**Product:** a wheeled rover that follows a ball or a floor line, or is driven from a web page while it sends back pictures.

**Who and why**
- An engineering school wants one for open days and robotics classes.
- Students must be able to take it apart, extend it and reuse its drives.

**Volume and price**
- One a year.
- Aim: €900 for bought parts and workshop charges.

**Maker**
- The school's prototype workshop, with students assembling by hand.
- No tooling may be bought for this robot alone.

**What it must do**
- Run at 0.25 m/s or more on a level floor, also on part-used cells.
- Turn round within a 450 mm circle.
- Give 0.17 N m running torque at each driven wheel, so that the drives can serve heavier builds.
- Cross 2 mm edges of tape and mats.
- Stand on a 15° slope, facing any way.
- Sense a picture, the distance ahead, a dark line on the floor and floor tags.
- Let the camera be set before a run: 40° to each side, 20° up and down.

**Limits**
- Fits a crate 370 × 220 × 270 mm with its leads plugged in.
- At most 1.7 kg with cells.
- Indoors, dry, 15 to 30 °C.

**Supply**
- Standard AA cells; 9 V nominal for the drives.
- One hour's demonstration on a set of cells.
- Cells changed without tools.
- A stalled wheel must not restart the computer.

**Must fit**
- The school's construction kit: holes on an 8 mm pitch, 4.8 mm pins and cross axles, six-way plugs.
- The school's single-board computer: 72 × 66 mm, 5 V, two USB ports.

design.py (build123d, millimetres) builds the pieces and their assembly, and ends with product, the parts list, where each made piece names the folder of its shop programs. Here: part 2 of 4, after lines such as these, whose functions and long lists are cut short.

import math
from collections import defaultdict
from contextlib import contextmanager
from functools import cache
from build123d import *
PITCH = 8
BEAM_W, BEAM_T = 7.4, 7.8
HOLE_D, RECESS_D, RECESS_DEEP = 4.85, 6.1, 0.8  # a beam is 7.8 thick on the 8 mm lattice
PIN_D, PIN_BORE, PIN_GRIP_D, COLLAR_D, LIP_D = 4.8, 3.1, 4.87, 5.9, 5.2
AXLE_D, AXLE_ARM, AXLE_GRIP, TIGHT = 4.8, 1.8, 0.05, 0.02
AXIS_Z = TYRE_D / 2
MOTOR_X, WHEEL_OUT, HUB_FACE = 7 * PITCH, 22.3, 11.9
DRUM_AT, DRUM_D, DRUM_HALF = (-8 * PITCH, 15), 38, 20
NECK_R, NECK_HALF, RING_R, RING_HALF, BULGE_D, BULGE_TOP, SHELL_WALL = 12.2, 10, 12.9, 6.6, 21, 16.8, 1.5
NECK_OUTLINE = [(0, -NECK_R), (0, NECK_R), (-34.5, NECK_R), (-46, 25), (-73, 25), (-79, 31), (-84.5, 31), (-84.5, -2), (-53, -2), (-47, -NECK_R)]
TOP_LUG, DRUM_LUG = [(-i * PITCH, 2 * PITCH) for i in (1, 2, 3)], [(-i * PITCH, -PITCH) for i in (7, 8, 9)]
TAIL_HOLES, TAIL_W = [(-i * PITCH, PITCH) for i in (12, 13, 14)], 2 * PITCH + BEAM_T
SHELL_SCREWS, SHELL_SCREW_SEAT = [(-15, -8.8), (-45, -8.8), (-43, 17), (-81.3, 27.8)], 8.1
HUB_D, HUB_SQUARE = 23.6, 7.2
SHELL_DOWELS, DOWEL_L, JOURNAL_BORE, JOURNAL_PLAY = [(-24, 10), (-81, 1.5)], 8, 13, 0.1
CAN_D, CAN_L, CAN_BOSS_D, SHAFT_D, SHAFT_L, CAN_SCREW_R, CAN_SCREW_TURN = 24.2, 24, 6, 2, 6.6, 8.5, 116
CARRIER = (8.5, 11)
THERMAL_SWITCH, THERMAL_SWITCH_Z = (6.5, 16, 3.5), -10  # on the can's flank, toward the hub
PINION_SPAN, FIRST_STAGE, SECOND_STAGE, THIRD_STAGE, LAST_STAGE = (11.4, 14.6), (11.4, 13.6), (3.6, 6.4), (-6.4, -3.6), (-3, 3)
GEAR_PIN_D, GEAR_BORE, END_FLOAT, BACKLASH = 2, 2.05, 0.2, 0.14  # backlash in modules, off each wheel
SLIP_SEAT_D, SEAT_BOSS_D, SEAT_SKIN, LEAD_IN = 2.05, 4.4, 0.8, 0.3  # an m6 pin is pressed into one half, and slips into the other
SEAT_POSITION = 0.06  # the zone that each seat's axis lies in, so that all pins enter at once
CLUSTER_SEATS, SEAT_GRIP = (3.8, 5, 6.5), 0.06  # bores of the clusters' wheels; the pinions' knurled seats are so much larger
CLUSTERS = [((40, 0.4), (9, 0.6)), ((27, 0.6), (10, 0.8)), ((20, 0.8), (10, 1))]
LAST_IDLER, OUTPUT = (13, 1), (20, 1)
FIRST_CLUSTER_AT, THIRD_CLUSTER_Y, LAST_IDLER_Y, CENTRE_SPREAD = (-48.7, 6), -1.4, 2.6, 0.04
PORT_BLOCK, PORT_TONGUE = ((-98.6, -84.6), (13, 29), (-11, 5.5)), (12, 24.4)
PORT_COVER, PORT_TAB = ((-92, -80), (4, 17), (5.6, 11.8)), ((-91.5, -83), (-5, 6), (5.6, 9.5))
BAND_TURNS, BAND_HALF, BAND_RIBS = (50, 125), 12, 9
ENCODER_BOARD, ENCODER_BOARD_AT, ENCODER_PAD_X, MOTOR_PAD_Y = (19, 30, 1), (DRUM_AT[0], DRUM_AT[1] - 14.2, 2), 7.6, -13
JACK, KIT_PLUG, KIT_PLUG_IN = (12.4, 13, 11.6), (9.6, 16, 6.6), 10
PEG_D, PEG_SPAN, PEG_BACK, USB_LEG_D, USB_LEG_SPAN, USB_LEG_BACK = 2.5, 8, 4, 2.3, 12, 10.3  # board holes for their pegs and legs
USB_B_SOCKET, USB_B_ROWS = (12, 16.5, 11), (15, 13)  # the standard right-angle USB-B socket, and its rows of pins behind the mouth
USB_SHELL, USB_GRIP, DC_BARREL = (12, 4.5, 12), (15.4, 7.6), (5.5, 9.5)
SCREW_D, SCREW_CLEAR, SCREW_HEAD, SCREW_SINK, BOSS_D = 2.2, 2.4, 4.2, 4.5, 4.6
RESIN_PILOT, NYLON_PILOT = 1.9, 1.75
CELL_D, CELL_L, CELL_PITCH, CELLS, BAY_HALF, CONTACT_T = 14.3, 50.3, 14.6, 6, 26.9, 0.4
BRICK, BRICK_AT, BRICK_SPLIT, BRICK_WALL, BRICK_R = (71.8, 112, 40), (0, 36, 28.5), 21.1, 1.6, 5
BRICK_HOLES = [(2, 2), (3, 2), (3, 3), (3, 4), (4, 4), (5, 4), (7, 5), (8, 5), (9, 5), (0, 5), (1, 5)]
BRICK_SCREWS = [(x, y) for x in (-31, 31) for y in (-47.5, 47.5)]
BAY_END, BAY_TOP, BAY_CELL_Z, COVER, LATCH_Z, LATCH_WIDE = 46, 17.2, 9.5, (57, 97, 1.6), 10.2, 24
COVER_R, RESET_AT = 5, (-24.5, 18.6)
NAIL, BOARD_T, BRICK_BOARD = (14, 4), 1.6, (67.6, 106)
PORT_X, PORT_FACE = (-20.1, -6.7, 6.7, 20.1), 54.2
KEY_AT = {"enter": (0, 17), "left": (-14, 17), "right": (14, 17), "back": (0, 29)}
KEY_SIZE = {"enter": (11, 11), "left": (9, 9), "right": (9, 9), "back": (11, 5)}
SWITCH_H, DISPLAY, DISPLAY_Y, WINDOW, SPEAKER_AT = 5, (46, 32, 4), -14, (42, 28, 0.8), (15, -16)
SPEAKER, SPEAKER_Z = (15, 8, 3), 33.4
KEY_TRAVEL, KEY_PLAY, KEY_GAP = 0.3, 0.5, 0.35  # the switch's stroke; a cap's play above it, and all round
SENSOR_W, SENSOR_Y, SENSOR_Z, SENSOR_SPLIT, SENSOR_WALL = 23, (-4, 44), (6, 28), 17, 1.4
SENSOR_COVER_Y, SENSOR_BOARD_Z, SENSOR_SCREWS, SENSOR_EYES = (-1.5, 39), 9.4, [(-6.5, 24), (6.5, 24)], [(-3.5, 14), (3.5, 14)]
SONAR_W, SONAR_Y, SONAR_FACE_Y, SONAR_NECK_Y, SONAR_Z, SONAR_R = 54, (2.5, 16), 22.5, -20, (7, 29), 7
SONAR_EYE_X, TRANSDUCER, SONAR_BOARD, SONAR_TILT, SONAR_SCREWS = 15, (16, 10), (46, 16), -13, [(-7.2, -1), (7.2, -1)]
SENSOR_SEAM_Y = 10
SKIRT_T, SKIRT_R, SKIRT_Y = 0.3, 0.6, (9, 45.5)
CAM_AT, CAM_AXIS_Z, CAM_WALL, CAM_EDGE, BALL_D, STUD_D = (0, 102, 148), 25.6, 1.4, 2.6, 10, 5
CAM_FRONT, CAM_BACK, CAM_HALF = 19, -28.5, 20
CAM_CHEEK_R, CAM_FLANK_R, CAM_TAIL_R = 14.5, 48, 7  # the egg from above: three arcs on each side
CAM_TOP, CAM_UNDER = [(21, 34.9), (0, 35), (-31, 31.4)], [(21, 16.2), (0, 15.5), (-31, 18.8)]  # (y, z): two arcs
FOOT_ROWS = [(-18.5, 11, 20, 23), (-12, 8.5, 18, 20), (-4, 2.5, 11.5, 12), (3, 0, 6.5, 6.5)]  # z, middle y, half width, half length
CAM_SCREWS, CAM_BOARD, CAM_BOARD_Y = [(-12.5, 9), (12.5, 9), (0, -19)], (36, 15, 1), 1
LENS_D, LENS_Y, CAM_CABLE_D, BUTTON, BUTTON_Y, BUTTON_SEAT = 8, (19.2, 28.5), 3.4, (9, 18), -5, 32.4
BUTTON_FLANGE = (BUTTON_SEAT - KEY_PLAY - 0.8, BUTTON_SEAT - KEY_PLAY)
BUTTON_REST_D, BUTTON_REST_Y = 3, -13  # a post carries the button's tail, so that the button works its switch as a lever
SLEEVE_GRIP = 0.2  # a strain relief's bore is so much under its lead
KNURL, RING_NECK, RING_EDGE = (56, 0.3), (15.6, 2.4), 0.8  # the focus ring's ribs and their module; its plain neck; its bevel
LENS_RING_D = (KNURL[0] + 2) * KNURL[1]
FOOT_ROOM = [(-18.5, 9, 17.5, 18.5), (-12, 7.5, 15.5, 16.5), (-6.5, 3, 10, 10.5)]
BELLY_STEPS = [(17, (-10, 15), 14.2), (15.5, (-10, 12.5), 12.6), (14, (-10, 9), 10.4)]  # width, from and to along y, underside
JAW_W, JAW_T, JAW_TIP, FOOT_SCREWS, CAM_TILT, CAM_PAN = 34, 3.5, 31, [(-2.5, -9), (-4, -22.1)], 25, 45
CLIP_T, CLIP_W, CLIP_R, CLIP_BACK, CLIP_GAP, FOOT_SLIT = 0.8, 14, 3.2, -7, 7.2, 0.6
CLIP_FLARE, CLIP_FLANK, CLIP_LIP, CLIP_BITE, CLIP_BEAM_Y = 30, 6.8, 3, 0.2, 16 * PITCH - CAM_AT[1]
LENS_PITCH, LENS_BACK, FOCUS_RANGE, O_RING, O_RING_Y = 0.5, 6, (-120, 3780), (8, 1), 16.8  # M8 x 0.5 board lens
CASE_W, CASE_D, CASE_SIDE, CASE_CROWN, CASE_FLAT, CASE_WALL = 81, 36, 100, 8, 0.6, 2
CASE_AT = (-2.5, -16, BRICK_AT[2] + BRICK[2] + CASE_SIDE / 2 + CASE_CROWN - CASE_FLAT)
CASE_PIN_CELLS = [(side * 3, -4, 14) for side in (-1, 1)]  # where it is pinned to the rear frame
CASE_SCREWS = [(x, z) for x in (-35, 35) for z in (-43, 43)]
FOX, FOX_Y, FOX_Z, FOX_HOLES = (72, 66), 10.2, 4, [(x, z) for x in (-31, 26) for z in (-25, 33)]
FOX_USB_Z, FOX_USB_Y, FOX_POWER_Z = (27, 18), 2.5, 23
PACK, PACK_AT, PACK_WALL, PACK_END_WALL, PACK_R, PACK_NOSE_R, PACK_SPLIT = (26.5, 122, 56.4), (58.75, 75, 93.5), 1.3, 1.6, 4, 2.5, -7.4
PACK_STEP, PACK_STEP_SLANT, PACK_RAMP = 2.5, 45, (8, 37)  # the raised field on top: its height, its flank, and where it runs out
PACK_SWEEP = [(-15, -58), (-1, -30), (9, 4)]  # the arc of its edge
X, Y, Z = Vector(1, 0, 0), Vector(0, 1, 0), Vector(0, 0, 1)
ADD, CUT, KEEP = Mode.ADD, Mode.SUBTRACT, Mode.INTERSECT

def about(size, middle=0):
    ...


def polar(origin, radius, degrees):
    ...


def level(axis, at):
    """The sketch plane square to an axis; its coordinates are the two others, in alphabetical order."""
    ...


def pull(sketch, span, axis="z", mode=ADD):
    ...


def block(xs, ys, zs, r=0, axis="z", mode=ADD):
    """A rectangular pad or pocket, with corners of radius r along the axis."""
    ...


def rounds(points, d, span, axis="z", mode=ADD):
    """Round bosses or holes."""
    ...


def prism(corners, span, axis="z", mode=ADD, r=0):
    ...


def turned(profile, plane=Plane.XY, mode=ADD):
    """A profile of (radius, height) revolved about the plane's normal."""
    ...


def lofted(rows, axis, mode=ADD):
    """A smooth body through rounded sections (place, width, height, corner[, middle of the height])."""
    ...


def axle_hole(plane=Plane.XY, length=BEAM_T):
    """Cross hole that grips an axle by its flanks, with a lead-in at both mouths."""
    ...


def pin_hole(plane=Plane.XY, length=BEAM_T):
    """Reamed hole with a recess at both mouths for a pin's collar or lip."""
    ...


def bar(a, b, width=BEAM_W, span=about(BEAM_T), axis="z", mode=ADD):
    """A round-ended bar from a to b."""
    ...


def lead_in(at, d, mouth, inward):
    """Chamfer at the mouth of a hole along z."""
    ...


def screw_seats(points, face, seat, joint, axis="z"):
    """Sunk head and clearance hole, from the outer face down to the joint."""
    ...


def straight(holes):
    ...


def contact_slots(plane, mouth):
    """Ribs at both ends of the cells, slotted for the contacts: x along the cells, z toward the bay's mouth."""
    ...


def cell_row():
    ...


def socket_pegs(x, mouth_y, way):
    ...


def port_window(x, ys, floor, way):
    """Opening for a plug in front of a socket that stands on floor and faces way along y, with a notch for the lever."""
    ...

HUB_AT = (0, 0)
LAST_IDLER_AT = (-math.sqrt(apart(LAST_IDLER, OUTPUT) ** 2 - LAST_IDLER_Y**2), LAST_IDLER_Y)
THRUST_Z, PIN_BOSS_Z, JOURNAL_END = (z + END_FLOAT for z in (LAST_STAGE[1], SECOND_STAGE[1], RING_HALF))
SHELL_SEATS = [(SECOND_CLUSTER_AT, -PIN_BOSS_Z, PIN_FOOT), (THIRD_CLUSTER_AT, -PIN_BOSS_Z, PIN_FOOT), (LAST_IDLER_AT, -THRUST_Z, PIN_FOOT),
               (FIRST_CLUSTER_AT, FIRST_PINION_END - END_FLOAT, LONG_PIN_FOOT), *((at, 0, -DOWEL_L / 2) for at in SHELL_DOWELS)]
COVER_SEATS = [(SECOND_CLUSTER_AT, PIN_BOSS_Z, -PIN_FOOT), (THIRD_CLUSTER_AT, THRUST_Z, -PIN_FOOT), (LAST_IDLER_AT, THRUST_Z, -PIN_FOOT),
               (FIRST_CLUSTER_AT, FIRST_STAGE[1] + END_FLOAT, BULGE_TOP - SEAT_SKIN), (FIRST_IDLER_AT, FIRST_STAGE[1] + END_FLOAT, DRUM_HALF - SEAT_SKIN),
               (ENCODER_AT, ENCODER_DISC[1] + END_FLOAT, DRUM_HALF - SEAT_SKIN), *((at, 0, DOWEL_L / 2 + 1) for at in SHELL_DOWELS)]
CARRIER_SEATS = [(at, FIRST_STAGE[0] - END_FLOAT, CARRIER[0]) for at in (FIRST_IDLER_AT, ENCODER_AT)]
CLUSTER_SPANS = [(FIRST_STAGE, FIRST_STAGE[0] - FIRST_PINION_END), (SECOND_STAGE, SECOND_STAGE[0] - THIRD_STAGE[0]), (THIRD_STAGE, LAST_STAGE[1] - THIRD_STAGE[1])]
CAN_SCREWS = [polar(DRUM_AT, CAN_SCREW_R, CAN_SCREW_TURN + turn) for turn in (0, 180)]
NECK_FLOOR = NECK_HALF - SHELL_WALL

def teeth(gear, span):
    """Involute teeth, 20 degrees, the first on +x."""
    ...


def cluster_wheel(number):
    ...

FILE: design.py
def cluster_pinion(number):
    """Teeth below z = 0, and above it the wheel's knurled seat."""
    (z0, z1), long = CLUSTER_SPANS[number]
    r, high = (CLUSTER_SEATS[number] + SEAT_GRIP) / 2, z1 - z0
    with BuildPart() as part:
        teeth(CLUSTERS[number][1], (-long, 0))
        turned([(0, 0), (r, 0), (r, high - 0.3), (r - 0.3, high), (0, high)])
        rounds([(0, 0)], GEAR_BORE, (-long, high), mode=CUT)
    return part.part


def make_first_wheel():
    return cluster_wheel(0)


def make_first_pinion():
    return cluster_pinion(0)


def make_second_wheel():
    return cluster_wheel(1)


def make_second_pinion():
    return cluster_pinion(1)


def make_third_wheel():
    return cluster_wheel(2)


def make_third_pinion():
    return cluster_pinion(2)


def make_output_gear():
    """With the two journals that carry the wheel; they run in grease."""
    with BuildPart() as part:
        rounds([(0, 0)], JOURNAL_BORE - JOURNAL_PLAY, about(2 * JOURNAL_END))
        chamfer(part.edges().filter_by(GeomType.CIRCLE), LEAD_IN)
        teeth(OUTPUT, LAST_STAGE)
        block(about(HUB_SQUARE), about(HUB_SQUARE), about(2 * JOURNAL_END), mode=CUT)
    return part.part


def make_hub_disc():
    """It seats on the end of the output gear's journal; the cross axle runs through both discs."""
    back, square = JOURNAL_END, about(HUB_SQUARE + SEAT_GRIP)
    with BuildPart() as part:
        rounds([(0, 0)], HUB_D, (back, HUB_FACE))
        chamfer(part.edges().group_by(Axis.Z)[-1], 0.6)
        turned([(JOURNAL_BORE / 2, back), (HUB_D / 2, back), (HUB_D / 2, back + 0.3), (JOURNAL_BORE / 2, back + 0.3)], mode=CUT)  # clear of the shell
        block(square, square, (0.1, back), r=0.5)
        chamfer(part.edges().group_by(Axis.Z)[0], LEAD_IN)
        for k in range(4):
            pin_hole(Plane((*polar((0, 0), PITCH, 90 * k), (back + HUB_FACE) / 2)), HUB_FACE - back)
        rounds([polar((0, 0), 8.4, 45 + 90 * k) for k in range(4)], 3.4, (HUB_FACE - 4, HUB_FACE), mode=CUT)
        axle_hole(Plane.XY.offset((0.1 + HUB_FACE) / 2), HUB_FACE - 0.1)
    return part.part


def band(inner, outer, half, turns, mode=ADD):
    """A sector of the drum's wall."""
    with BuildSketch(level("z", -half)) as sector:
        with Locations(DRUM_AT):
            Circle(outer)
            Circle(inner, mode=CUT)
        Polygon(DRUM_AT, *(polar(DRUM_AT, 2 * outer, t) for t in (turns[0], sum(turns) / 2, turns[1])), align=None, mode=KEEP)
    pull(sector, (-half, half), mode=mode)


def neck(inset, span, mode):
    with BuildSketch(level("z", span[0])) as outline:
        Polygon(*NECK_OUTLINE, align=None)
        Circle(RING_R)
        if inset:
            offset(amount=-inset)
    pull(outline, span, mode=mode)


def pin_seats(seats, d):
    for at, mouth, floor in seats:
        rounds([at], d, (mouth, floor), mode=CUT)
        lead_in(at, d, mouth, math.copysign(1, floor - mouth))


def motor_shell(side):
    """What both halves share: neck, drum, the ring that the output gear runs in, and the seats of the pins."""
    seats, clear = COVER_SEATS if side > 0 else SHELL_SEATS, side * (THRUST_Z + 0.6)
    with BuildPart() as part:
        rounds([DRUM_AT], DRUM_D, (0, side * DRUM_HALF))
        fillet(part.edges().group_by(Axis.Z)[-1 if side > 0 else 0], 1.4)
        neck(0, (0, side * NECK_HALF), ADD)
        (near, low), _, (far, _) = DRUM_LUG
        lug = [(near + BEAM_W / 2, low + 8), (near + BEAM_W / 2, low - BEAM_W / 2), (far - 2, low - BEAM_W / 2), (far - 12, low + 6.5), (far - 12, low + 13)]
        prism(lug, about(BEAM_T, side * PITCH), r=1.5)
        if side > 0:
            bar(DRUM_AT, FIRST_CLUSTER_AT, BULGE_D, (0, BULGE_TOP))
            block(*PORT_COVER, r=2)
            block(*PORT_TAB, r=1)
            bar(DRUM_AT, FIRST_CLUSTER_AT, BULGE_D - 2 * SHELL_WALL, (0, BULGE_TOP - SHELL_WALL), mode=CUT)
        neck(SHELL_WALL, (0, side * NECK_FLOOR), CUT)
        rounds([DRUM_AT], DRUM_D - 2 * SHELL_WALL, (0, side * (DRUM_HALF - SHELL_WALL)), mode=CUT)
        rounds([HUB_AT], 2 * RING_R - 0.2, (clear, side * NECK_HALF))
        block((LAST_IDLER_AT[0], -5), about(2 * NECK_R - 1), (clear, side * NECK_HALF))  # backs the last idler's pin
        rounds([HUB_AT], JOURNAL_BORE + 3.4, (side * THRUST_Z, clear))
        rounds([HUB_AT], 2 * RING_R + 0.1, (side * RING_HALF, side * DRUM_HALF), mode=CUT)
        block((-RING_R / 2, RING_R), about(2 * RING_R + 1), (side * RING_HALF, side * DRUM_HALF), mode=CUT)  # the neck ends blunt beside the hub
        rounds([HUB_AT], JOURNAL_BORE, (0, side * DRUM_HALF), mode=CUT)
        lead_in(HUB_AT, JOURNAL_BORE, side * THRUST_Z, side)
        rounds(SHELL_SCREWS, BOSS_D, (0, side * NECK_HALF))
        for hole in DRUM_LUG:
            pin_hole(Plane((*hole, side * PITCH)))
        for at, mouth, floor in seats:
            rounds([at], SEAT_BOSS_D, (mouth, side * max(NECK_HALF, abs(floor))))
        pin_seats(seats, SLIP_SEAT_D if side > 0 else GEAR_PIN_D)
        band(DRUM_D / 2 - SHELL_WALL - 0.2, DRUM_D, BAND_HALF + 0.1, (BAND_TURNS[0] - 0.3, BAND_TURNS[1] + 0.3), CUT)
        block((PORT_BLOCK[0][0], DRUM_AT[0] - CAN_D / 2), (PORT_TONGUE[0] - 0.2, PORT_TONGUE[1] + 0.2), (PORT_BLOCK[2][0] + 3.8, PORT_BLOCK[2][1] + 0.1), mode=CUT)
    return part.part


def shell_tolerances(side):
    """The seats are placed from the parting face and the journal bore."""
    seats, d = (COVER_SEATS, SLIP_SEAT_D) if side > 0 else (SHELL_SEATS, GEAR_PIN_D)
    return {"datums": [[RING_R - SHELL_WALL / 2, 0, 0], [JOURNAL_BORE / 2, 0, side * (THRUST_Z + RING_HALF) / 2]],
            "features": [{"at": [*at, (mouth + floor) / 2], "d": d, "position": SEAT_POSITION} for at, mouth, floor in seats]}


def drum_lug_holes(side):
    return [((*p, side * PITCH), side * Z, "pin") for p in DRUM_LUG]


def make_motor_cover():
    """The half on the gear side."""
    with BuildPart() as part:
        add(motor_shell(1))
        rounds(SHELL_SCREWS, SCREW_SINK + 1.6, (SECOND_STAGE[1] + 0.7, NECK_HALF - 0.5))
        screw_seats(SHELL_SCREWS, NECK_HALF, SHELL_SCREW_SEAT, 0)
        rounds(SHELL_SCREWS, SCREW_SINK, (NECK_HALF, DRUM_HALF), mode=CUT)
    part.part.holes = drum_lug_holes(1)
    return part.part


def make_motor_shell():
    """The half that carries the lug on the neck."""
    with BuildPart() as part:
        add(motor_shell(-1))
        add(straight(3).moved(Pos(*TOP_LUG[-1])))
        block((TOP_LUG[0][0] - 2, TOP_LUG[-1][0]), (NECK_R - 0.5, 2 * PITCH - RECESS_D / 2 - 0.1), (-BEAM_T / 2, 0))
        rounds(SHELL_SCREWS, NYLON_PILOT, (0, -NECK_FLOOR), mode=CUT)
    part.part.holes = [((*p, 0), -Z, "pin") for p in TOP_LUG] + drum_lug_holes(-1)
    return part.part


def make_motor_carrier():
    """Holds the can and the first gears; its ribbed band, socket block and tail show between the shells."""
    xs, ys, zs = PORT_BLOCK
    inner, port_y, port_z = DRUM_D / 2 - SHELL_WALL - 0.3, sum(ys) / 2, sum(zs) / 2
    holes = [Plane((*hole, side * PITCH), z_dir=side * Z) for hole in TAIL_HOLES[::2] for side in (-1, 1)]
    with BuildPart() as part:
        rounds([DRUM_AT], 2 * inner, CARRIER)
        rounds([FIRST_CLUSTER_AT], 8, CARRIER, mode=CUT)
        band(inner - 1, DRUM_D / 2 - 0.5, BAND_HALF, BAND_TURNS)
        rounds([polar(DRUM_AT, DRUM_D / 2 - 0.9, BAND_TURNS[0] + (BAND_TURNS[1] - BAND_TURNS[0]) * (k + 0.5) / BAND_RIBS) for k in range(BAND_RIBS)], 1.8, about(2 * BAND_HALF))
        block(xs, ys, zs, r=1.5, axis="x")
        block((xs[1], DRUM_AT[0] - CAN_D / 2 - 2), PORT_TONGUE, (zs[0] + 4, zs[1]))
        block((DRUM_AT[0] - inner + 0.6, DRUM_AT[0] - CAN_D / 2 - 1), about(6, DRUM_AT[1]), (zs[1], CARRIER[0]))
        bar(TAIL_HOLES[0], TAIL_HOLES[2], BEAM_W - 0.2, about(BEAM_W))
        block((TAIL_HOLES[0][0], xs[1] - 1), (TAIL_HOLES[0][1] - 3, ys[0] + 1), about(BEAM_W))
        rounds(TAIL_HOLES[::2], BEAM_W, about(TAIL_W))
        rounds([(TAIL_HOLES[1][0], 0)], BEAM_W, about(BEAM_T, TAIL_HOLES[1][1]), "y")
        block((xs[0], xs[0] + JACK[1]), about(JACK[0] + 0.3, port_y), about(JACK[2] + 0.3, port_z), mode=CUT)
        block((xs[0] + JACK[1], DRUM_AT[0] - CAN_D / 2), (PORT_TONGUE[0], PORT_TONGUE[1] - 1.4), about(8.6, port_z), mode=CUT)  # way for the socket's leads
        rounds(TAIL_HOLES[::2], LIP_D + 0.4, about(2 * PITCH - BEAM_T), mode=CUT)
        for plane in holes:
            pin_hole(plane)
        pin_hole(Plane((*TAIL_HOLES[1], 0), z_dir=Y))
        for at, mouth, _ in CARRIER_SEATS:
            rounds([at], SEAT_BOSS_D, (CARRIER[1], mouth))
        pin_seats(CARRIER_SEATS, GEAR_PIN_D)
        rounds([DRUM_AT], CAN_BOSS_D, CARRIER, mode=CUT)
        lead_in(DRUM_AT, CAN_BOSS_D, CARRIER[0], 1)
        rounds(CAN_SCREWS, 2.2, CARRIER, mode=CUT)
        face = ENCODER_BOARD_AT[1] + ENCODER_BOARD[2]
        block(about(DRUM_D, DRUM_AT[0]), (face - 10, face), CARRIER, mode=CUT)
        for side in (-1, 1):  # pads for the encoder board
            block(about(4, DRUM_AT[0] + side * 7.2), (face, face + 1.5), (CARRIER[0] - 5, CARRIER[0]))
    part.part.holes = [(plane.origin, plane.z_dir, "pin") for plane in holes]
    return part.part


def make_can_motor():
    """Front face on z = 0, shaft up."""
    with BuildPart() as part:
        rounds([(0, 0)], CAN_D, (-CAN_L, 0))
        fillet(part.edges().group_by(Axis.Z)[-1], 0.9)
        rounds([(0, 0)], CAN_BOSS_D - 0.04, (-CAN_L - 1.5, 1.6))
        rounds([(0, 0)], SHAFT_D + 0.04, (-4, 1.6), mode=CUT)
        rounds([(-CAN_SCREW_R, 0), (CAN_SCREW_R, 0)], 2, (-4, 0), mode=CUT)
        for y in (-8, 8):
            block(about(2.4), about(0.4, y), (-CAN_L - 2.5, -CAN_L))  # terminals
    return part.part


def make_motor_shaft():
    with BuildPart() as part:
        rounds([(0, 0)], SHAFT_D, (-3.9, SHAFT_L))
        chamfer(part.edges().group_by(Axis.Z)[-1], 0.2)
        rounds([(0, 0)], SHAFT_D + 0.02, (2.8, SHAFT_L - 0.4))  # knurl for the pinion
    return part.part


def bare_board(w, long, t=BOARD_T, r=1, holes=()):
    with BuildPart() as part:
        block(about(w), about(long), (0, t), r=r)
        if holes:
            rounds(holes, SCREW_CLEAR, (0, t), mode=CUT)
    return part.part


def make_thermal_switch():
    """It stands on z = 0 with its leads below; the can's axis is z, and the bed of glue follows the can."""
    wide, long, thick = THERMAL_SWITCH
    with BuildPart() as part:
        block((CAN_D / 2 - 0.5, CAN_D / 2 + thick), about(wide), (0, long))
        rounds([(0, 0)], CAN_D, (0, long), mode=CUT)
    return part.part


def make_encoder_board():
    """One corner is cut away for the first cluster's wheel."""
    w, long, t = ENCODER_BOARD
    notch = (3.2 - w / 2, FIRST_STAGE[0] - ENCODER_BOARD_AT[2] - 1)
    with BuildPart() as part:
        prism([(-w / 2, -long / 2), (w / 2, -long / 2), (w / 2, long / 2), (notch[0], long / 2), notch, (-w / 2, notch[1])], (0, t), r=1)
    return part.part


def make_optical_fork():
    """It stands on z = 0; the disc runs through the gap."""
    with BuildPart() as part:
        block(about(4), about(4.6), (0, 6.4))
        block(about(4), about(1.8), (2.2, 6.4), mode=CUT)
    return part.part


# ---------------------------------------------------------------- controller
def brick_hole(cell):
    return cell[0] * PITCH - BRICK_AT[1], AXIS_Z + cell[1] * PITCH - BRICK_AT[2]


def brick_half(z0, z1, closed):
    """A tub with its share of the side holes; closed is true if it has a roof, false if a floor."""
    w, long, _ = BRICK
    holes = [h for h in map(brick_hole, BRICK_HOLES) if z0 < h[1] < z1]
    with BuildPart() as part:
        block(about(w), about(long), (z0, z1), r=BRICK_R)
        fillet(part.edges().group_by(Axis.Z)[-1 if closed else 0], 2)
        block(about(w - 2 * BRICK_WALL), about(long - 2 * BRICK_WALL), (z0, z1 - BRICK_WALL) if closed else (z0 + BRICK_WALL, z1), r=BRICK_R - BRICK_WALL, mode=CUT)
        for side in (-1, 1):
            rounds(holes, BEAM_W, (side * (w / 2 - BEAM_T), side * (w / 2 - 0.5)), "x")
            for y, z in holes:
                pin_hole(Plane((side * (w - BEAM_T) / 2, y, z), x_dir=Y, z_dir=X))
        rounds(BRICK_SCREWS, BOSS_D + 0.8, (z0 + BOARD_T, z1 - 1) if closed else (z0 + 1, z1))
    return part.part, [((side * (w - BEAM_T) / 2, y, z), side * X, "pin") for y, z in holes for side in (-1, 1)]


def make_controller_base():
    """With the cell bay, open below"""
    tub, holes = brick_half(0, BRICK_SPLIT, False)
    with BuildPart() as part:
        add(tub)
        block(about(2 * BAY_HALF + 2.4), about(2 * BAY_END + 2.4), (1, BAY_TOP + 1.2))
        for side in (-1, 1):  # room for the pins' lips
            rounds([brick_hole(h) for h in BRICK_HOLES[:3]], RECESS_D, (side * (BAY_HALF - 2), side * (BRICK[0] / 2 - BEAM_T + RECESS_DEEP)), "x", CUT)
        block(about(COVER[0] + 2), about(COVER[1] + 3), (1, COVER[2] + 1.4))
        block(about(NAIL[0] + 3), (COVER[1] / 2, COVER[1] / 2 + NAIL[1] + 1.5), (1, COVER[2] + 1.4))
        block(about(NAIL[0]), about(2 * NAIL[1], COVER[1] / 2), (0, COVER[2]), r=1, mode=CUT)  # notch for a thumbnail
        block(about(2 * BAY_HALF), about(2 * BAY_END), (0, BAY_CELL_Z + 5.2), mode=CUT)
        rounds([(y, BAY_CELL_Z) for y in cell_row()], CELL_D + 0.6, about(2 * BAY_HALF), "x", CUT)
        block(about(LATCH_WIDE + 1), about(2 * BAY_END + 3), (LATCH_Z, LATCH_Z + 3), mode=CUT)
        contact_slots(Plane((0, 0, BAY_CELL_Z), X, -Z), 5)
        rounds(CELL_PADS, 2.6, (BAY_CELL_Z, BRICK_SPLIT), mode=CUT)  # leads to the board
        rounds(BRICK_SCREWS, BOSS_D + 1.6, (1, BRICK_SPLIT - 4))
        block(about(COVER[0] + 0.6), about(COVER[1] + 0.6), (0, COVER[2]), r=COVER_R + 0.3, mode=CUT)
        screw_seats(BRICK_SCREWS, 0, BRICK_SPLIT - 5, BRICK_SPLIT)
    part.part.holes = holes
    return part.part


def make_cell_cover():
    """Its latches have a ramp each way: a thumbnail under the front edge lifts it"""
    with BuildPart() as part:
        block(about(COVER[0]), about(COVER[1]), (0, COVER[2]), r=COVER_R)
        block(about(NAIL[0]), about(2.4, COVER[1] / 2), (COVER[2] / 2, COVER[2]), mode=CUT)
        for side in (-1, 1):
            arm = [(-1.2, COVER[2]), (-0.1, COVER[2]), (-0.1, LATCH_Z - 0.05), (0.6, LATCH_Z + 0.65), (0.6, LATCH_Z + 1), (-0.5, LATCH_Z + 2.6), (-1.2, LATCH_Z + 2.6)]
            prism([(side * (BAY_END + y), z) for y, z in arm], about(LATCH_WIDE), "x")
            block(about(2, side * 16), about(2 * BAY_END - 6), (COVER[2], BAY_CELL_Z - CELL_D / 2 - 0.3))
    return part.part


def key_outline(name, grow, span, mode=ADD):
    w, long = (v + 2 * grow for v in KEY_SIZE[name])
    x, y = KEY_AT[name]
    if name in ("left", "right"):
        way = math.copysign(1, x)
        prism([(x - way * w / 2, y - long / 2 - grow), (x + way * (w / 2 + grow), y), (x - way * w / 2, y + long / 2 + grow)], span, mode=mode, r=0.8)
    else:
        block(about(w, x), about(long, y), span, r=1, mode=mode)


def make_controller_top():
    tub, holes = brick_half(BRICK_SPLIT, BRICK[2], True)
    roof = (BRICK[2] - BRICK_WALL, BRICK[2])
    with BuildPart() as part:
        add(tub)
        rounds(BRICK_SCREWS, RESIN_PILOT, (BRICK_SPLIT, BRICK_SPLIT + 11), mode=CUT)
        for x in PORT_X:
            for way in (-1, 1):
                port_window(x, (way * PORT_FACE, way * BRICK[1] / 2), BRICK_SPLIT + BOARD_T, way)
        rounds([RESET_AT], 4.4, (BRICK_SPLIT + BOARD_T + 4, roof[0]))  # guides a paper clip to the reset switch
        rounds([RESET_AT], 2, (BRICK_SPLIT, BRICK[2]), mode=CUT)
        block(about(WINDOW[0] - 3), about(WINDOW[1] - 3, DISPLAY_Y), roof, r=1, mode=CUT)
        block(about(WINDOW[0] + 0.2), about(WINDOW[1] + 0.2, DISPLAY_Y), (BRICK[2] - WINDOW[2], BRICK[2]), r=2, mode=CUT)
        for name in KEY_AT:
            key_outline(name, KEY_GAP, roof, CUT)
        for k in range(4):  # speaker slots
            block((BRICK[0] / 2 - 3, BRICK[0] / 2), about(1.2, SPEAKER_AT[1] - 4 + 2.6 * k), about(SPEAKER[1] - 2, SPEAKER_Z), mode=CUT)
    part.part.holes = holes
    return part.part


def key(name):
    under = BRICK[2] - BRICK_WALL - KEY_PLAY
    with BuildPart() as part:
        key_outline(name, 0, (under, BRICK[2] + 1))
        key_outline(name, KEY_GAP + 0.8, (under - 1, under))
        rounds([KEY_AT[name]], 3.5, (BRICK_SPLIT + BOARD_T + SWITCH_H, under - 1))
    return part.part


def make_enter_key():
    return key("enter")


def make_arrow_key():
    return key("right")


def make_back_key():
    return key("back")


def make_key_switch():
    with BuildPart() as part:
        block(about(6), about(6), (0, 3.5))
        rounds([(0, 0)], 3.6, (2 - KEY_TRAVEL, 3.5), mode=CUT)
    return part.part


def make_key_plunger():
    with BuildPart() as part:
        rounds([(0, 0)], 3.5, (2, SWITCH_H))
    return part.part


def make_display():
    """A graphic display on a pin header"""
    w, long, t = DISPLAY
    top = BRICK[2] - BRICK_WALL - BRICK_SPLIT - BOARD_T - 0.2
    with BuildPart() as part:
        block(about(w), about(long), (top - t, top))
        block(about(20), about(2.5, 2 - long / 2), (0, top - t))
    return part.part


def make_display_window():
    with BuildPart() as part:
        block(about(WINDOW[0]), about(WINDOW[1]), (0, WINDOW[2]), r=2)
    return part.part


def make_speaker():
    """Its face lies on z = 0"""
    with BuildPart() as part:
        block(about(SPEAKER[0]), about(SPEAKER[1]), (0, SPEAKER[2]), r=1)
        block(about(SPEAKER[0] - 2), about(SPEAKER[1] - 2), (0, 0.5), r=1, mode=CUT)
    return part.part


def make_usb_b_socket():
    w, deep, high = USB_B_SOCKET
    with BuildPart() as part:
        block(about(w), (-deep, 0), (0, high))
        block(about(8.4), (-9, 0), about(7.8, JACK[2] / 2), mode=CUT)
    return part.part


def make_usb_b_plug():
    with BuildPart() as part:
        block(about(8.4 + 2 * TIGHT), (-9, 2), about(7.8, JACK[2] / 2))
        block(about(11.5), (2, 16), about(10.5, JACK[2] / 2), r=2, axis="y")
    return part.part


BRICK_BOARD_WAIST = (55, 83.4)
USB_LEGS = [(x, USB_LEG_BACK - PORT_FACE) for x in about(USB_LEG_SPAN, PORT_X[3])]
CELL_PADS = [(BAY_HALF - 1.5, y) for y in cell_row()[:: 1 - CELLS]]  # plus, minus


def make_controller_board():
    """Waisted to pass the side holes"""
    with BuildPart() as part:
        with BuildSketch() as outline:
            Rectangle(*BRICK_BOARD)
            with Locations(*[(side * (BRICK_BOARD_WAIST[0] / 2 + 10), 0) for side in (-1, 1)]):
                Rectangle(20, BRICK_BOARD_WAIST[1], mode=CUT)
            fillet(outline.vertices(), 2)
        extrude(amount=BOARD_T)
        rounds(BRICK_SCREWS, SCREW_CLEAR, (0, BOARD_T), mode=CUT)
        for way, row in ((1, PORT_X), (-1, PORT_X[:3])):
            rounds([peg for x in row for peg in socket_pegs(x, way * PORT_FACE, way)], PEG_D, (0, BOARD_T), mode=CUT)
        rounds(USB_LEGS, USB_LEG_D, (0, BOARD_T), mode=CUT)
    return part.part


# ---------------------------------------------------------------- sensors
def sensor_lug(way, under):
    """Three holes along x under a sensor's housing."""
    holes = [(way * i * PITCH, 0) for i in range(3)]
    bar(holes[0], holes[-1], axis="x")
    block(about(BEAM_T), (0, holes[-1][0]), (2, under + 0.5))
    return [Plane((0, y, 0), x_dir=Y, z_dir=X) for y, _ in holes]


def sensor_housing():
    with BuildPart() as part:
        block(about(SENSOR_W), SENSOR_Y, SENSOR_Z, r=3, axis="y")
        chamfer(part.edges().group_by(Axis.Y)[-1], 1)
        block(about(SENSOR_W - 2 * SENSOR_WALL), SENSOR_COVER_Y, (SENSOR_Z[0] + SENSOR_WALL, SENSOR_Z[1] - SENSOR_WALL), r=1.6, axis="y", mode=CUT)
    return part.part


def make_sensor_base():
    with BuildPart() as part:
        add(sensor_housing())
        block(about(30), SENSOR_COVER_Y, (SENSOR_SPLIT, 40), mode=CUT)
        holes = sensor_lug(1, SENSOR_Z[0])
        for plane in holes:
            pin_hole(plane)
        rounds(SENSOR_SCREWS, BOSS_D + 1.2, (SENSOR_Z[0] + 1, SENSOR_BOARD_Z))
        block(about(SENSOR_W - 2), (SENSOR_COVER_Y[0], SENSOR_COVER_Y[0] + 1.5), (SENSOR_Z[0] + 1, SENSOR_BOARD_Z))
        screw_seats(SENSOR_SCREWS, SENSOR_Z[0], SENSOR_Z[0] + 2, SENSOR_BOARD_Z)
        port_window(0, (SENSOR_Y[0], SENSOR_COVER_Y[0]), SENSOR_BOARD_Z + 1, -1)
        for side in (-1, 1):  # seam in the flanks
            block((side * (SENSOR_W / 2 - 0.3), side * SENSOR_W), about(0.5, SENSOR_SEAM_Y), (SENSOR_Z[0], SENSOR_SPLIT), mode=CUT)
        rounds(SENSOR_EYES, 5, (SENSOR_COVER_Y[1], SENSOR_Y[1]), "y", CUT)
    part.part.holes = [(plane.origin, X, "pin") for plane in holes]
    return part.part


def make_sensor_cover():
    with BuildPart() as part:
        add(sensor_housing())
        block(about(30), (SENSOR_COVER_Y[0] + 0.1, SENSOR_COVER_Y[1] - 0.1), (SENSOR_SPLIT, 40), mode=KEEP)
        rounds(SENSOR_SCREWS, BOSS_D, (SENSOR_BOARD_Z + 1, SENSOR_Z[1] - 1))
        rounds(SENSOR_SCREWS, RESIN_PILOT, (SENSOR_BOARD_Z, SENSOR_Z[1] - 4), mode=CUT)
    return part.part


SENSOR_BOARD = (19.8, SENSOR_COVER_Y[1] - SENSOR_COVER_Y[0] - 0.5, 1)
SENSOR_BOARD_Y = sum(SENSOR_COVER_Y) / 2
SENSOR_PORT_Y = SENSOR_COVER_Y[0] + 0.3
SENSOR_BOARD_HOLES = [(x, y - SENSOR_BOARD_Y) for x, y in SENSOR_SCREWS]


def make_light_board():
    with BuildPart() as part:
        add(bare_board(*SENSOR_BOARD, holes=SENSOR_BOARD_HOLES))
        rounds(socket_pegs(0, SENSOR_PORT_Y - SENSOR_BOARD_Y, -1), PEG_D, (0, SENSOR_BOARD[2]), mode=CUT)
    return part.part


def make_tag_module():
    """Reader chip and ferrite aerial on their board"""
    with BuildPart() as part:
        add(make_light_board())
        block(about(16), (11, 18), (1, 6), r=2, axis="x")
        block(about(7), (-5, 1), (1, 2.6))
    return part.part


def make_light_eye():
    """A 3 mm lamp or phototransistor in a right-angle holder; it stands on z = 0 and looks along +y."""
    high = SENSOR_EYES[0][1] - SENSOR_BOARD_Z - 1
    with BuildPart() as part:
        block(about(4.6), (-7, -3), (0, high + 2.3))
        turned([(0, -3), (1.5, -3), (1.5, -1.2), (1, -0.4), (0, 0)], Plane((0, 0, high), z_dir=Y))
    return part.part


def make_light_skirt():
    """Card round the front and sides of the floor sensor."""
    with BuildPart() as part:
        block(about(SENSOR_W + 2 * SKIRT_T), SKIRT_Y, (0, SENSOR_Z[1] + SKIRT_T), r=SKIRT_R + SKIRT_T, axis="y")
        block(about(SENSOR_W), SKIRT_Y, (0, SENSOR_Z[1]), r=SKIRT_R, axis="y", mode=CUT)
        block(about(40), SKIRT_Y, (-1, SENSOR_Z[0]), mode=CUT)
    return part.part


def make_skirt_tie():
    ys, t = about(2.5, 30), 1
    w, zs = SENSOR_W + 2 * SKIRT_T, (SENSOR_Z[0], SENSOR_Z[1] + SKIRT_T)
    with BuildPart() as part:
        block(about(w + 2 * t), ys, (zs[0] - t, zs[1] + t), r=1.2, axis="y")
        block((-w / 2 - 4, 1 - w / 2), about(5, 30), (zs[1] - 3, zs[1] + 2.5), r=1, axis="y")
        block(about(w), about(6, 30), zs, mode=CUT)
    return part.part


SONAR_MID = sum(SONAR_Z) / 2
SONAR_JACK_Z = SONAR_Z[0] + SENSOR_WALL + 1
SONAR_BOARD_Y = SONAR_FACE_Y - 2 - TRANSDUCER[1]


def sonar_section(inset, ys, mode=ADD):
    block(about(SONAR_W - 2 * inset), ys, (SONAR_Z[0] + inset, SONAR_Z[1] - inset), r=SONAR_R - inset, axis="y", mode=mode)

def sonar_tongue(play, mode=ADD):
    """The two halves close on this tongue of the face."""
    block(about(36 + 2 * play), about(1.4 + 2 * play, SONAR_Y[1] - 2.3), (SONAR_Z[0] + 0.75 - play, SONAR_Z[1] - 0.75 + play), mode=mode)


def sonar_half(mode):
    """The housing, cut to one side of its seam."""
    with BuildPart() as upper:
        block(about(60), (SONAR_Y[0] - 0.01, 30), (SONAR_Z[0] + SONAR_R, 40))
        block(about(60), (SONAR_NECK_Y + 2.5, SONAR_Y[0]), (SONAR_MID, 40))
    with BuildPart() as part:
        sonar_section(0, SONAR_Y)
        block(about(SENSOR_W), (SONAR_NECK_Y, SONAR_Y[0]), SONAR_Z, r=3, axis="y")
        sonar_section(SENSOR_WALL, (SONAR_Y[0] + SENSOR_WALL, SONAR_Y[1]), CUT)
        block(about(SENSOR_W - 2 * SENSOR_WALL), (SONAR_NECK_Y + 2.5, SONAR_Y[1]), (SONAR_Z[0] + SENSOR_WALL, SONAR_Z[1] - SENSOR_WALL), r=1.6, axis="y", mode=CUT)
        rounds(SONAR_SCREWS, BOSS_D + 1, (SONAR_Z[0] + 1, SONAR_Z[1] - 1))
        sonar_tongue(0.05, CUT)
        add(upper.part, mode=mode)
    return part.part


def make_sonar_base():
    ys = (SONAR_NECK_Y + 2.5, SONAR_NECK_Y + 2.5 + JACK[1])
    with BuildPart() as part:
        add(sonar_half(CUT))
        holes = sensor_lug(-1, SONAR_Z[0])
        axle_hole(holes[0])
        for plane in holes[1:]:
            pin_hole(plane)
        block(about(JACK[0] + 2.7), (ys[0], ys[1] + 1.5), (SONAR_Z[0] + 1, SONAR_JACK_Z + 4))
        block(about(JACK[0] + 0.3), (ys[0], ys[1] + 0.3), (SONAR_JACK_Z, SONAR_MID), mode=CUT)
        port_window(0, (SONAR_NECK_Y, ys[0]), SONAR_JACK_Z, -1)
        screw_seats(SONAR_SCREWS, SONAR_Z[0], SONAR_MID - 5, SONAR_MID)
    part.part.holes = [((0, 0, 0), X, "axle")]
    return part.part


def make_sonar_cover():
    with BuildPart() as part:
        add(sonar_half(KEEP))
        block(about(2), about(8, SONAR_NECK_Y + 2.5 + JACK[1] / 2), (SONAR_JACK_Z + JACK[2] + 0.3, SONAR_Z[1] - 1))  # rib over the socket
        rounds(SONAR_SCREWS, RESIN_PILOT, (SONAR_MID, SONAR_Z[1] - 1.5), mode=CUT)
    return part.part


SONAR_EYES = [(side * SONAR_EYE_X, SONAR_MID) for side in (-1, 1)]


def make_sonar_face():
    with BuildPart() as part:
        sonar_section(0, (SONAR_Y[1], SONAR_FACE_Y))
        fillet(part.edges().group_by(Axis.Y)[-1], 2)
        sonar_section(SENSOR_WALL + 0.05, (SONAR_Y[1] - 3, SONAR_Y[1]))
        sonar_tongue(0)
        block(about(10), (SONAR_Y[1] - 3, SONAR_FACE_Y - 2), about(14, SONAR_MID), r=2, axis="y", mode=CUT)
        rounds(SONAR_EYES, TRANSDUCER[0] + 0.1, (SONAR_Y[1] - 3, SONAR_FACE_Y), "y", CUT)
        rounds(SONAR_EYES, TRANSDUCER[0] + 2, (SONAR_FACE_Y - 2, SONAR_FACE_Y), "y", CUT)
    return part.part


def make_sonar_ring():
    with BuildPart() as part:
        r = TRANSDUCER[0] / 2
        turned([(r - 1.2, 0), (r + 0.95, 0), (r + 0.95, 2.4), (r - 0.2, 2.4)])
    return part.part


def make_transducer():
    with BuildPart() as part:
        rounds([(0, 0)], TRANSDUCER[0], (0, TRANSDUCER[1]))
        rounds([(0, 0)], TRANSDUCER[0] - 3, (TRANSDUCER[1] - 0.6, TRANSDUCER[1]), mode=CUT)
    return part.part


def make_sonar_board():
    return bare_board(*SONAR_BOARD, r=5)


# ---------------------------------------------------------------- webcam
@cache
def cam_body(inset):
    """An egg from above, between two shallow arcs, with rounded edges."""
    widest = CAM_FRONT - CAM_CHEEK_R
    flank_turn = math.degrees(math.asin((widest - CAM_BACK - CAM_TAIL_R) / (CAM_FLANK_R - CAM_TAIL_R)))
    top, under = [(y, z - inset) for y, z in CAM_TOP], [(y, z + inset) for y, z in CAM_UNDER]
    with BuildPart() as part:
        with BuildSketch() as egg:
            with BuildLine():
                arc = Line((0, CAM_FRONT - inset), (CAM_HALF - CAM_CHEEK_R, CAM_FRONT - inset))
                for radius, turn in ((CAM_CHEEK_R, 90), (CAM_FLANK_R, flank_turn), (CAM_TAIL_R, 90 - flank_turn)):
                    arc = JernArc(arc @ 1, arc % 1, radius - inset, -turn)
                Line(arc @ 1, (0, CAM_BACK + inset))
                mirror(about=Plane.YZ)
            make_face()
        pull(egg, (0, 2 * CAM_AXIS_Z))
        with BuildSketch(level("x", -2 * CAM_HALF)) as flank:
            with BuildLine():
                ThreePointArc(*top)
                ThreePointArc(*under)
                for end in (0, -1):
                    Line(top[end], under[end])
            make_face()
        pull(flank, about(4 * CAM_HALF), "x", KEEP)
        faces = part.faces().sort_by(Axis.Z)
        fillet(faces[0].edges() + faces[-1].edges(), CAM_EDGE - inset)
    return part.part


def cam_half(upper):
    slot = CAM_BOARD_Y + CAM_BOARD[2] / 2
    with BuildPart() as room:
        add(cam_body(CAM_WALL))
        rounds(CAM_SCREWS, BOSS_D + 1.4, (0, 50), mode=CUT)
        rounds([(0, CAM_AXIS_Z)], LENS_D + 5, (O_RING_Y - 1.8, CAM_FRONT), "y", CUT)
        if upper:
            cam_button(1.4, (BUTTON_SEAT, 50), CUT)
        for side in () if upper else (-1, 1):  # ribs that take the board
            block((side * (CAM_BOARD[0] / 2 - 1.2), side * CAM_HALF), about(CAM_BOARD[2] + 2.4, slot), (0, 50), mode=CUT)
    with BuildPart() as part:
        add(cam_body(0))
        add(room.part, mode=CUT)
        block(about(60), about(80), (CAM_AXIS_Z, 50 if upper else 0), mode=KEEP)
        rounds([(0, CAM_AXIS_Z)], LENS_D + 0.3, (O_RING_Y - 2, CAM_FRONT + 1), "y", CUT)
        rounds([(0, CAM_AXIS_Z)], LENS_D + 1.6 * O_RING[1], about(1.4 * O_RING[1], O_RING_Y), "y", CUT)
        rounds([(0, CAM_AXIS_Z)], CAM_CABLE_D + 2, (CAM_BACK - 1, CAM_BACK + 3), "y", CUT)
        rounds([(0, CAM_AXIS_Z)], CAM_CABLE_D + 3.8, (CAM_BACK + CAM_WALL, CAM_BACK + 3), "y", CUT)  # seat of the sleeve's flange
    return part.part


def cam_button(grow, span, mode=ADD):
    with BuildSketch(level("z", span[0])) as oval:
        with Locations((0, BUTTON_Y)):
            Ellipse(BUTTON[0] / 2 + grow, BUTTON[1] / 2 + grow)
    pull(oval, span, mode=mode)


def make_webcam_top():
    with BuildPart() as part:
        add(cam_half(True))
        block(about(14), (CAM_BOARD_Y - 0.2, CAM_BOARD_Y + CAM_BOARD[2] + 0.2), (30, CAM_AXIS_Z + CAM_BOARD[1] / 2 + 0.1), mode=CUT)
        cam_button(KEY_GAP, (31, 37), CUT)
        rounds(CAM_SCREWS, RESIN_PILOT, (CAM_AXIS_Z, 32), mode=CUT)
    return part.part


def make_webcam_bottom():
    """With the belly and the ball that it swivels on."""
    with BuildPart() as part:
        add(cam_half(False))
        lofted([(8.5, 9, 12, 0), (10.6, 13, 17, 0)], "z")
        for wide, ys, under in BELLY_STEPS:
            block(about(wide), ys, (under, 16.5), r=5)
        rounds([(0, 0)], STUD_D, (0, 9))
        Sphere(BALL_D / 2)
        rounds([(0, BUTTON_REST_Y)], BUTTON_REST_D, (CAM_UNDER[1][1] + CAM_WALL, BUTTON_FLANGE[0] - KEY_TRAVEL))
        block(about(CAM_BOARD[0] + 0.4), about(CAM_BOARD[2] + 0.3, CAM_BOARD_Y + CAM_BOARD[2] / 2), about(CAM_BOARD[1], CAM_AXIS_Z), mode=CUT)
        screw_seats(CAM_SCREWS, 10, CAM_AXIS_Z - 1.6, CAM_AXIS_Z)
    return part.part


def make_webcam_button():
    with BuildPart() as part:
        lofted([(35.2, *BUTTON, 0, BUTTON_Y), (36.4, BUTTON[0] - 2, BUTTON[1] - 3, 0, BUTTON_Y), (37, BUTTON[0] - 5, BUTTON[1] - 8, 0, BUTTON_Y)], "z")
        cam_button(0, (BUTTON_FLANGE[1], 35.2))
        cam_button(KEY_GAP + 0.7, BUTTON_FLANGE)
        block(about(14), (CAM_BOARD_Y - 1.2, 10), (30, 33.6), mode=CUT)  # clear of the board and its parts
        rounds([(0, CAM_BOARD_Y - 2.5)], 2.4, (SNAPSHOT_Z, BUTTON_FLANGE[0]))
    return part.part


def make_snapshot_switch():
    """A side-operated switch: it stands on z = 0 and is pressed along -y"""
    with BuildPart() as part:
        block(about(4.6), (-3.4, -1), (0, 3.5))
        block(about(2.5), (-2 - KEY_TRAVEL, -1), (1.25, 3.15), mode=CUT)
    return part.part


def make_snapshot_plunger():
    with BuildPart() as part:
        block(about(2.4), (-2, 0), (1.3, 3.1))
    return part.part


def make_camera_board():
    return bare_board(*CAM_BOARD, r=2.5)


def make_imager():
    with BuildPart() as part:
        block(about(6), about(6), (0, 1))
    return part.part


LENS_HOLDER = (11, 11)
CAM_PADS, SNAPSHOT_Z = [(8.5, y) for y in (-3, -1, 1, 3)], 30.5


def make_lens_holder():
    """For a board lens, M8 x 0.5"""
    with BuildPart() as part:
        block(about(LENS_HOLDER[0]), about(LENS_HOLDER[0]), (0, 3.5), r=0.8)
        rounds([(0, 0)], LENS_D + 2.4, (3.5, LENS_HOLDER[1]))
        block(about(LENS_HOLDER[0] - 2.4), about(LENS_HOLDER[0] - 2.4), (0, 2.4), mode=CUT)
        rounds([(0, 0)], LENS_D, (0, LENS_HOLDER[1]), mode=CUT)
    return part.part


def make_lens():
    with BuildPart() as part:
        turned([(0, 0), (LENS_D / 2, 0), (LENS_D / 2, 11), (LENS_D / 2 - 0.03, 11), (LENS_D / 2 - 0.03, 19), (2.5, 19), (1.5, 18), (0, 18.4)])
    return part.part


def lens_ring_profile(proud=0):
    """(radius, height) of the turned blank, from the back."""
    r, long, (neck, shoulder) = LENS_RING_D / 2, LENS_Y[1] - LENS_Y[0], RING_NECK
    return [(neck / 2, 0), (neck / 2, shoulder), (r + proud, shoulder), (r + proud, long - RING_EDGE - proud), (r - RING_EDGE, long)]


def make_lens_ring():
    """With a straight knurl for the fingers."""
    long = LENS_Y[1] - LENS_Y[0]
    with BuildPart() as part:
        teeth(KNURL, (0, long))
        turned([(LENS_D / 2, 0), *lens_ring_profile(0.5), (LENS_D / 2, long)], mode=KEEP)
    return part.part


def make_cable_sleeve():
    """Ribbed strain relief, along z from the housing's wall; it is moulded tight on its lead, and its flange takes the pull."""
    bore, neck = (CAM_CABLE_D - SLEEVE_GRIP) / 2, CAM_CABLE_D / 2 + 1
    ribs = [(3.8 - 0.3 * k - 0.6 * (i > 1), 0.1 + 2.2 * k + (0, 1.5, 1.5, 2.2)[i]) for k in range(4) for i in range(4)]
    with BuildPart() as part:
        turned([(bore, -2.6), (3.4, -2.6), (3.4, -CAM_WALL - 0.1), (neck, -CAM_WALL - 0.1), (neck, 0.1), *ribs, (bore, ribs[-1][1])])
    return part.part


def foot_half(side):
    """Half of the hollow foot: the ball's socket on top, and below the jaw that houses the spring clip."""
    sole = FOOT_ROWS[0][0]
    under = sole - BEAM_T - 0.1
    with BuildPart() as part:
        lofted([(z, 2 * half, 2 * long, 0, y) for z, y, half, long in FOOT_ROWS], "z")
        lofted([(z, 2 * half, 2 * long, 0, y) for z, y, half, long in FOOT_ROOM], "z", CUT)
        jaw = [(-7.5, sole + 1), (-11, sole + 1), (-13, under - JAW_T - 4), (2, under - JAW_T - 3), (JAW_TIP, under - JAW_T + 1), (JAW_TIP, under - 1), (JAW_TIP - 2, under), (21, under), (19, under - 0.5), (-7.5, under - 2)]
        prism(jaw, about(JAW_W), "x")
        prism([(-8, sole + 1), (-8, under - 3), (12, under - 3), (12, sole + 1)], (side * JAW_W / 2, side * (JAW_W / 2 - 2)), "x")  # cheek
        block(about(CLIP_W + 4), (CLIP_BACK - 2, 0), (under - 2, sole + 2))
        block(about(CLIP_W + 0.2), (CLIP_BACK - CLIP_T - 0.05, 40), (under - 1.2, sole + CLIP_T + 0.05), mode=CUT)
        block(about(CLIP_W + 0.6), (CLIP_BEAM_Y - 8, 40), (under - 2 * JAW_T, sole), mode=CUT)  # the clip's V springs through the jaw
        block(about(CLIP_W + 0.6), (CLIP_BEAM_Y + 3.5, 40), (sole, sole + 2.8), mode=CUT)  # room for its upper lip
        rounds(FOOT_SCREWS, BOSS_D + 1.3, about(CLIP_W + 2), "x")
        Sphere(BALL_D / 2 - TIGHT / 2, mode=CUT)
        slant = math.radians(CAM_TILT)
        turned([(0, 0), (STUD_D / 2 / math.cos(slant), 0), (STUD_D / 2 / math.cos(slant) + 5 * math.tan(slant), 5), (0, 5)], mode=CUT)  # the mouth stops the stud
        rounds([(9 - 3 * k, -9 + 0.9 * k) for k in range(4)], 1.2, (side * 25, side * 8), "x", CUT)  # microphone holes
        bar((0, 3), (0, 7), STUD_D, (1.4, 4), mode=CUT)  # scoop ahead of the stud
        block(about(FOOT_SLIT), about(100), (sole + 3, 10), mode=CUT)  # the upper screw draws the halves onto the ball
        block((0, side * 30), about(100), about(100), mode=KEEP)
        if side > 0:
            screw_seats(FOOT_SCREWS, 25, 1.6, 0, "x")
        else:
            rounds(FOOT_SCREWS, NYLON_PILOT, (0, -6), "x", CUT)
    return part.part


def clip_corners():
    """(y, z) of the strip's middle line, from the upper lip round to the lower; the lower leg cups the beam in a V."""
    slant = math.radians(CLIP_FLARE)
    back, upper, lower = CLIP_BACK - CLIP_T / 2, CLIP_T / 2, -CLIP_GAP - CLIP_T / 2
    vee = (CLIP_BEAM_Y, CLIP_BITE - BEAM_T - BEAM_W / 2 * math.tan(slant) - CLIP_T / 2 / math.cos(slant))
    nose, shoulder, crest = (CLIP_BEAM_Y + BEAM_W / 2 + 1, upper), (vee[0] - (lower - vee[1]) / math.tan(slant), lower), polar(vee, CLIP_FLANK, CLIP_FLARE)
    return [polar(nose, CLIP_LIP, CLIP_FLARE), nose, (back, upper), (back, lower), shoulder, vee, crest, polar(crest, CLIP_LIP, -CLIP_FLARE)]


def make_webcam_clip():
    """A U spring that snaps over the cross beam and pinches it with 8 N; its upper leg lies on z = 0"""
    with BuildPart() as part:
        with BuildSketch(level("x", -CLIP_W / 2)) as strip:
            with BuildLine():
                FilletPolyline(*clip_corners(), radius=CLIP_R + CLIP_T / 2)
            trace(line_width=CLIP_T)
        pull(strip, about(CLIP_W), "x")
    return part.part


def make_left_webcam_foot():
    return foot_half(-1)


def make_right_webcam_foot():
    return foot_half(1)


# ---------------------------------------------------------------- computer
def case_section(inset, ys, mode=ADD):
    w, side, top = CASE_W / 2 - inset, CASE_SIDE / 2 - inset, CASE_SIDE / 2 + CASE_CROWN - inset
    with BuildSketch(level("y", ys[0])) as outline:
        with BuildLine():
            for way in (-1, 1):
                ThreePointArc((-w, way * side), (0, way * top), (w, way * side))
                Line((way * w, -side), (way * w, side))
        make_face()
        fillet(outline.vertices(), 3.5 - inset)
        with Locations((0, -top + CASE_FLAT - 5)):
            Rectangle(CASE_W, 10, mode=CUT)
    pull(outline, ys, "y", mode)


def case_half(side):
    deep = side * CASE_D / 2
    with BuildPart() as part:
        case_section(0, (0, deep - side * 0.8))
        case_section(0.8, (0, deep))
        case_section(CASE_WALL, (0, deep - side * CASE_WALL), CUT)
        rounds(CASE_SCREWS, BOSS_D + 1.6, (0, deep - side), "y")
        block((-CASE_W / 2, 0.6 - CASE_W / 2), about(CASE_D - 7), about(72, FOX_Z), r=1, axis="x", mode=CUT)  # panel in the left wall
        for x in (-20, 0, 20):  # ribs under the crown
            block(about(1.2, x), (0, deep - side), (CASE_SIDE / 2 - 1, CASE_SIDE / 2 + CASE_CROWN - 1 - (x / 14) ** 2))
        for z in FOX_USB_Z:
            block((CASE_W / 2 - 3, CASE_W / 2), about(USB_SHELL[0] + 1.5, FOX_USB_Y), about(USB_SHELL[1] + 1.5, z), mode=CUT)
    return part.part


def make_case_front():
    with BuildPart() as part:
        add(case_half(1))
        rounds(FOX_HOLES, BOSS_D + 0.6, (FOX_Y + BOARD_T, CASE_D / 2 - 1), "y")
        rounds(FOX_HOLES, RESIN_PILOT, (FOX_Y, CASE_D / 2 - 0.7), "y", CUT)
        rounds(CASE_SCREWS, RESIN_PILOT, (0, 12), "y", CUT)
        block((-CASE_W / 2, 3 - CASE_W / 2), (3, FOX_Y + 2.5), about(FOX[1] - 2, FOX_Z), mode=CUT)  # window at the board's edge
    return part.part


def make_case_back():
    holes = [Plane(cell(*at) - Vector(CASE_AT), x_dir=X, z_dir=-Y) for at in CASE_PIN_CELLS]
    with BuildPart() as part:
        add(case_half(-1))
        screw_seats(CASE_SCREWS, -CASE_D / 2, -4, 0, "y")
        for plane in holes:
            with Locations(plane):
                Cylinder(BEAM_W / 2 + 1.5, BEAM_T)
            pin_hole(plane)
    part.part.holes = [(plane.origin, plane.z_dir, "pin") for plane in holes]
    return part.part


def make_fox_board():
    """The single-board computer, in its case's coordinates: board, chips, headers and network socket."""
    with BuildPart() as part:
        block(about(FOX[0]), (FOX_Y, FOX_Y + BOARD_T), about(FOX[1], FOX_Z))
        rounds(FOX_HOLES, SCREW_CLEAR, (FOX_Y, FOX_Y + BOARD_T), "y", CUT)
        block(about(40, -3), (FOX_Y - 5, FOX_Y), about(40, FOX_Z))  # processor module
        block(about(15, -3), (FOX_Y - 6.4, FOX_Y - 5), about(15, FOX_Z))
        block((15, FOX[0] / 2), (FOX_Y - 13.5, FOX_Y), about(16, -12))  # network socket
        block((-FOX[0] / 2, -30), (FOX_Y - 2.5, FOX_Y), about(15, -9))
        for k in range(6):  # debug header
            block(about(0.7, -35), (FOX_Y - 8, FOX_Y - 2.5), about(0.7, -15.3 + 2.54 * k))
        block((-FOX[0] / 2, -30.5), (FOX_Y - 2.8, FOX_Y), about(7.5, 11))  # device socket
    return part.part


def make_fox_usb_ports():
    with BuildPart() as part:
        block((CASE_W / 2 - 14.2, CASE_W / 2 - CASE_WALL - 0.2), (FOX_USB_Y - 7.5, FOX_Y), (FOX_USB_Z[1] - 3.5, FOX_USB_Z[0] + 3))
        for z in FOX_USB_Z:
            block((CASE_W / 2 - USB_SHELL[2], CASE_W / 2), about(USB_SHELL[0], FOX_USB_Y), about(USB_SHELL[1], z), mode=CUT)
    return part.part


def make_fox_power_socket():
    with BuildPart() as part:
        block((-CASE_W / 2 + CASE_WALL + 0.3, -29), (FOX_Y - 6.5, FOX_Y), about(9, FOX_POWER_Z))
        block((-CASE_W / 2, -32), about(4.5, FOX_Y - 3.4), about(7, FOX_POWER_Z), mode=CUT)
    return part.part


def make_power_plug():
    with BuildPart() as part:
        block((-CASE_W / 2 - 6, -32), about(4.5 + 2 * TIGHT, FOX_Y - 3.4), about(7, FOX_POWER_Z))
    return part.part


# ---------------------------------------------------------------- battery case
def pack_crown():
    """The raised field on top: a slanted step sweeps across the rear half, and toward the front it runs out."""
    t, long, high = PACK
    top, (crest, foot), first, last = high / 2 + PACK_STEP, PACK_RAMP, PACK_SWEEP[0], PACK_SWEEP[-1]
    with BuildPart() as part:
        with BuildSketch(level("z", high / 2)) as field:
            with BuildLine():
                ThreePointArc(*PACK_SWEEP)
                Polyline(last, (last[0], long), (-t, long), (-t, first[1]), first)
            make_face()
        extrude(field.sketch, amount=PACK_STEP + 1, dir=Z, taper=PACK_STEP_SLANT)
        pull(field, (0, -PACK_R))
        block((-t / 2, t), about(long), (0, top), r=PACK_R, axis="y", mode=KEEP)
        with BuildSketch(level("x", -t)) as ramp:
            with BuildLine():
                TangentArc((crest, top), (foot, high / 2), tangent=(1, 0))
                Polyline((foot, high / 2), (foot, 0), (long, 0), (long, high), (crest, high), (crest, top))
            make_face()
        pull(ramp, about(2 * t), "x", CUT)
    return part.part
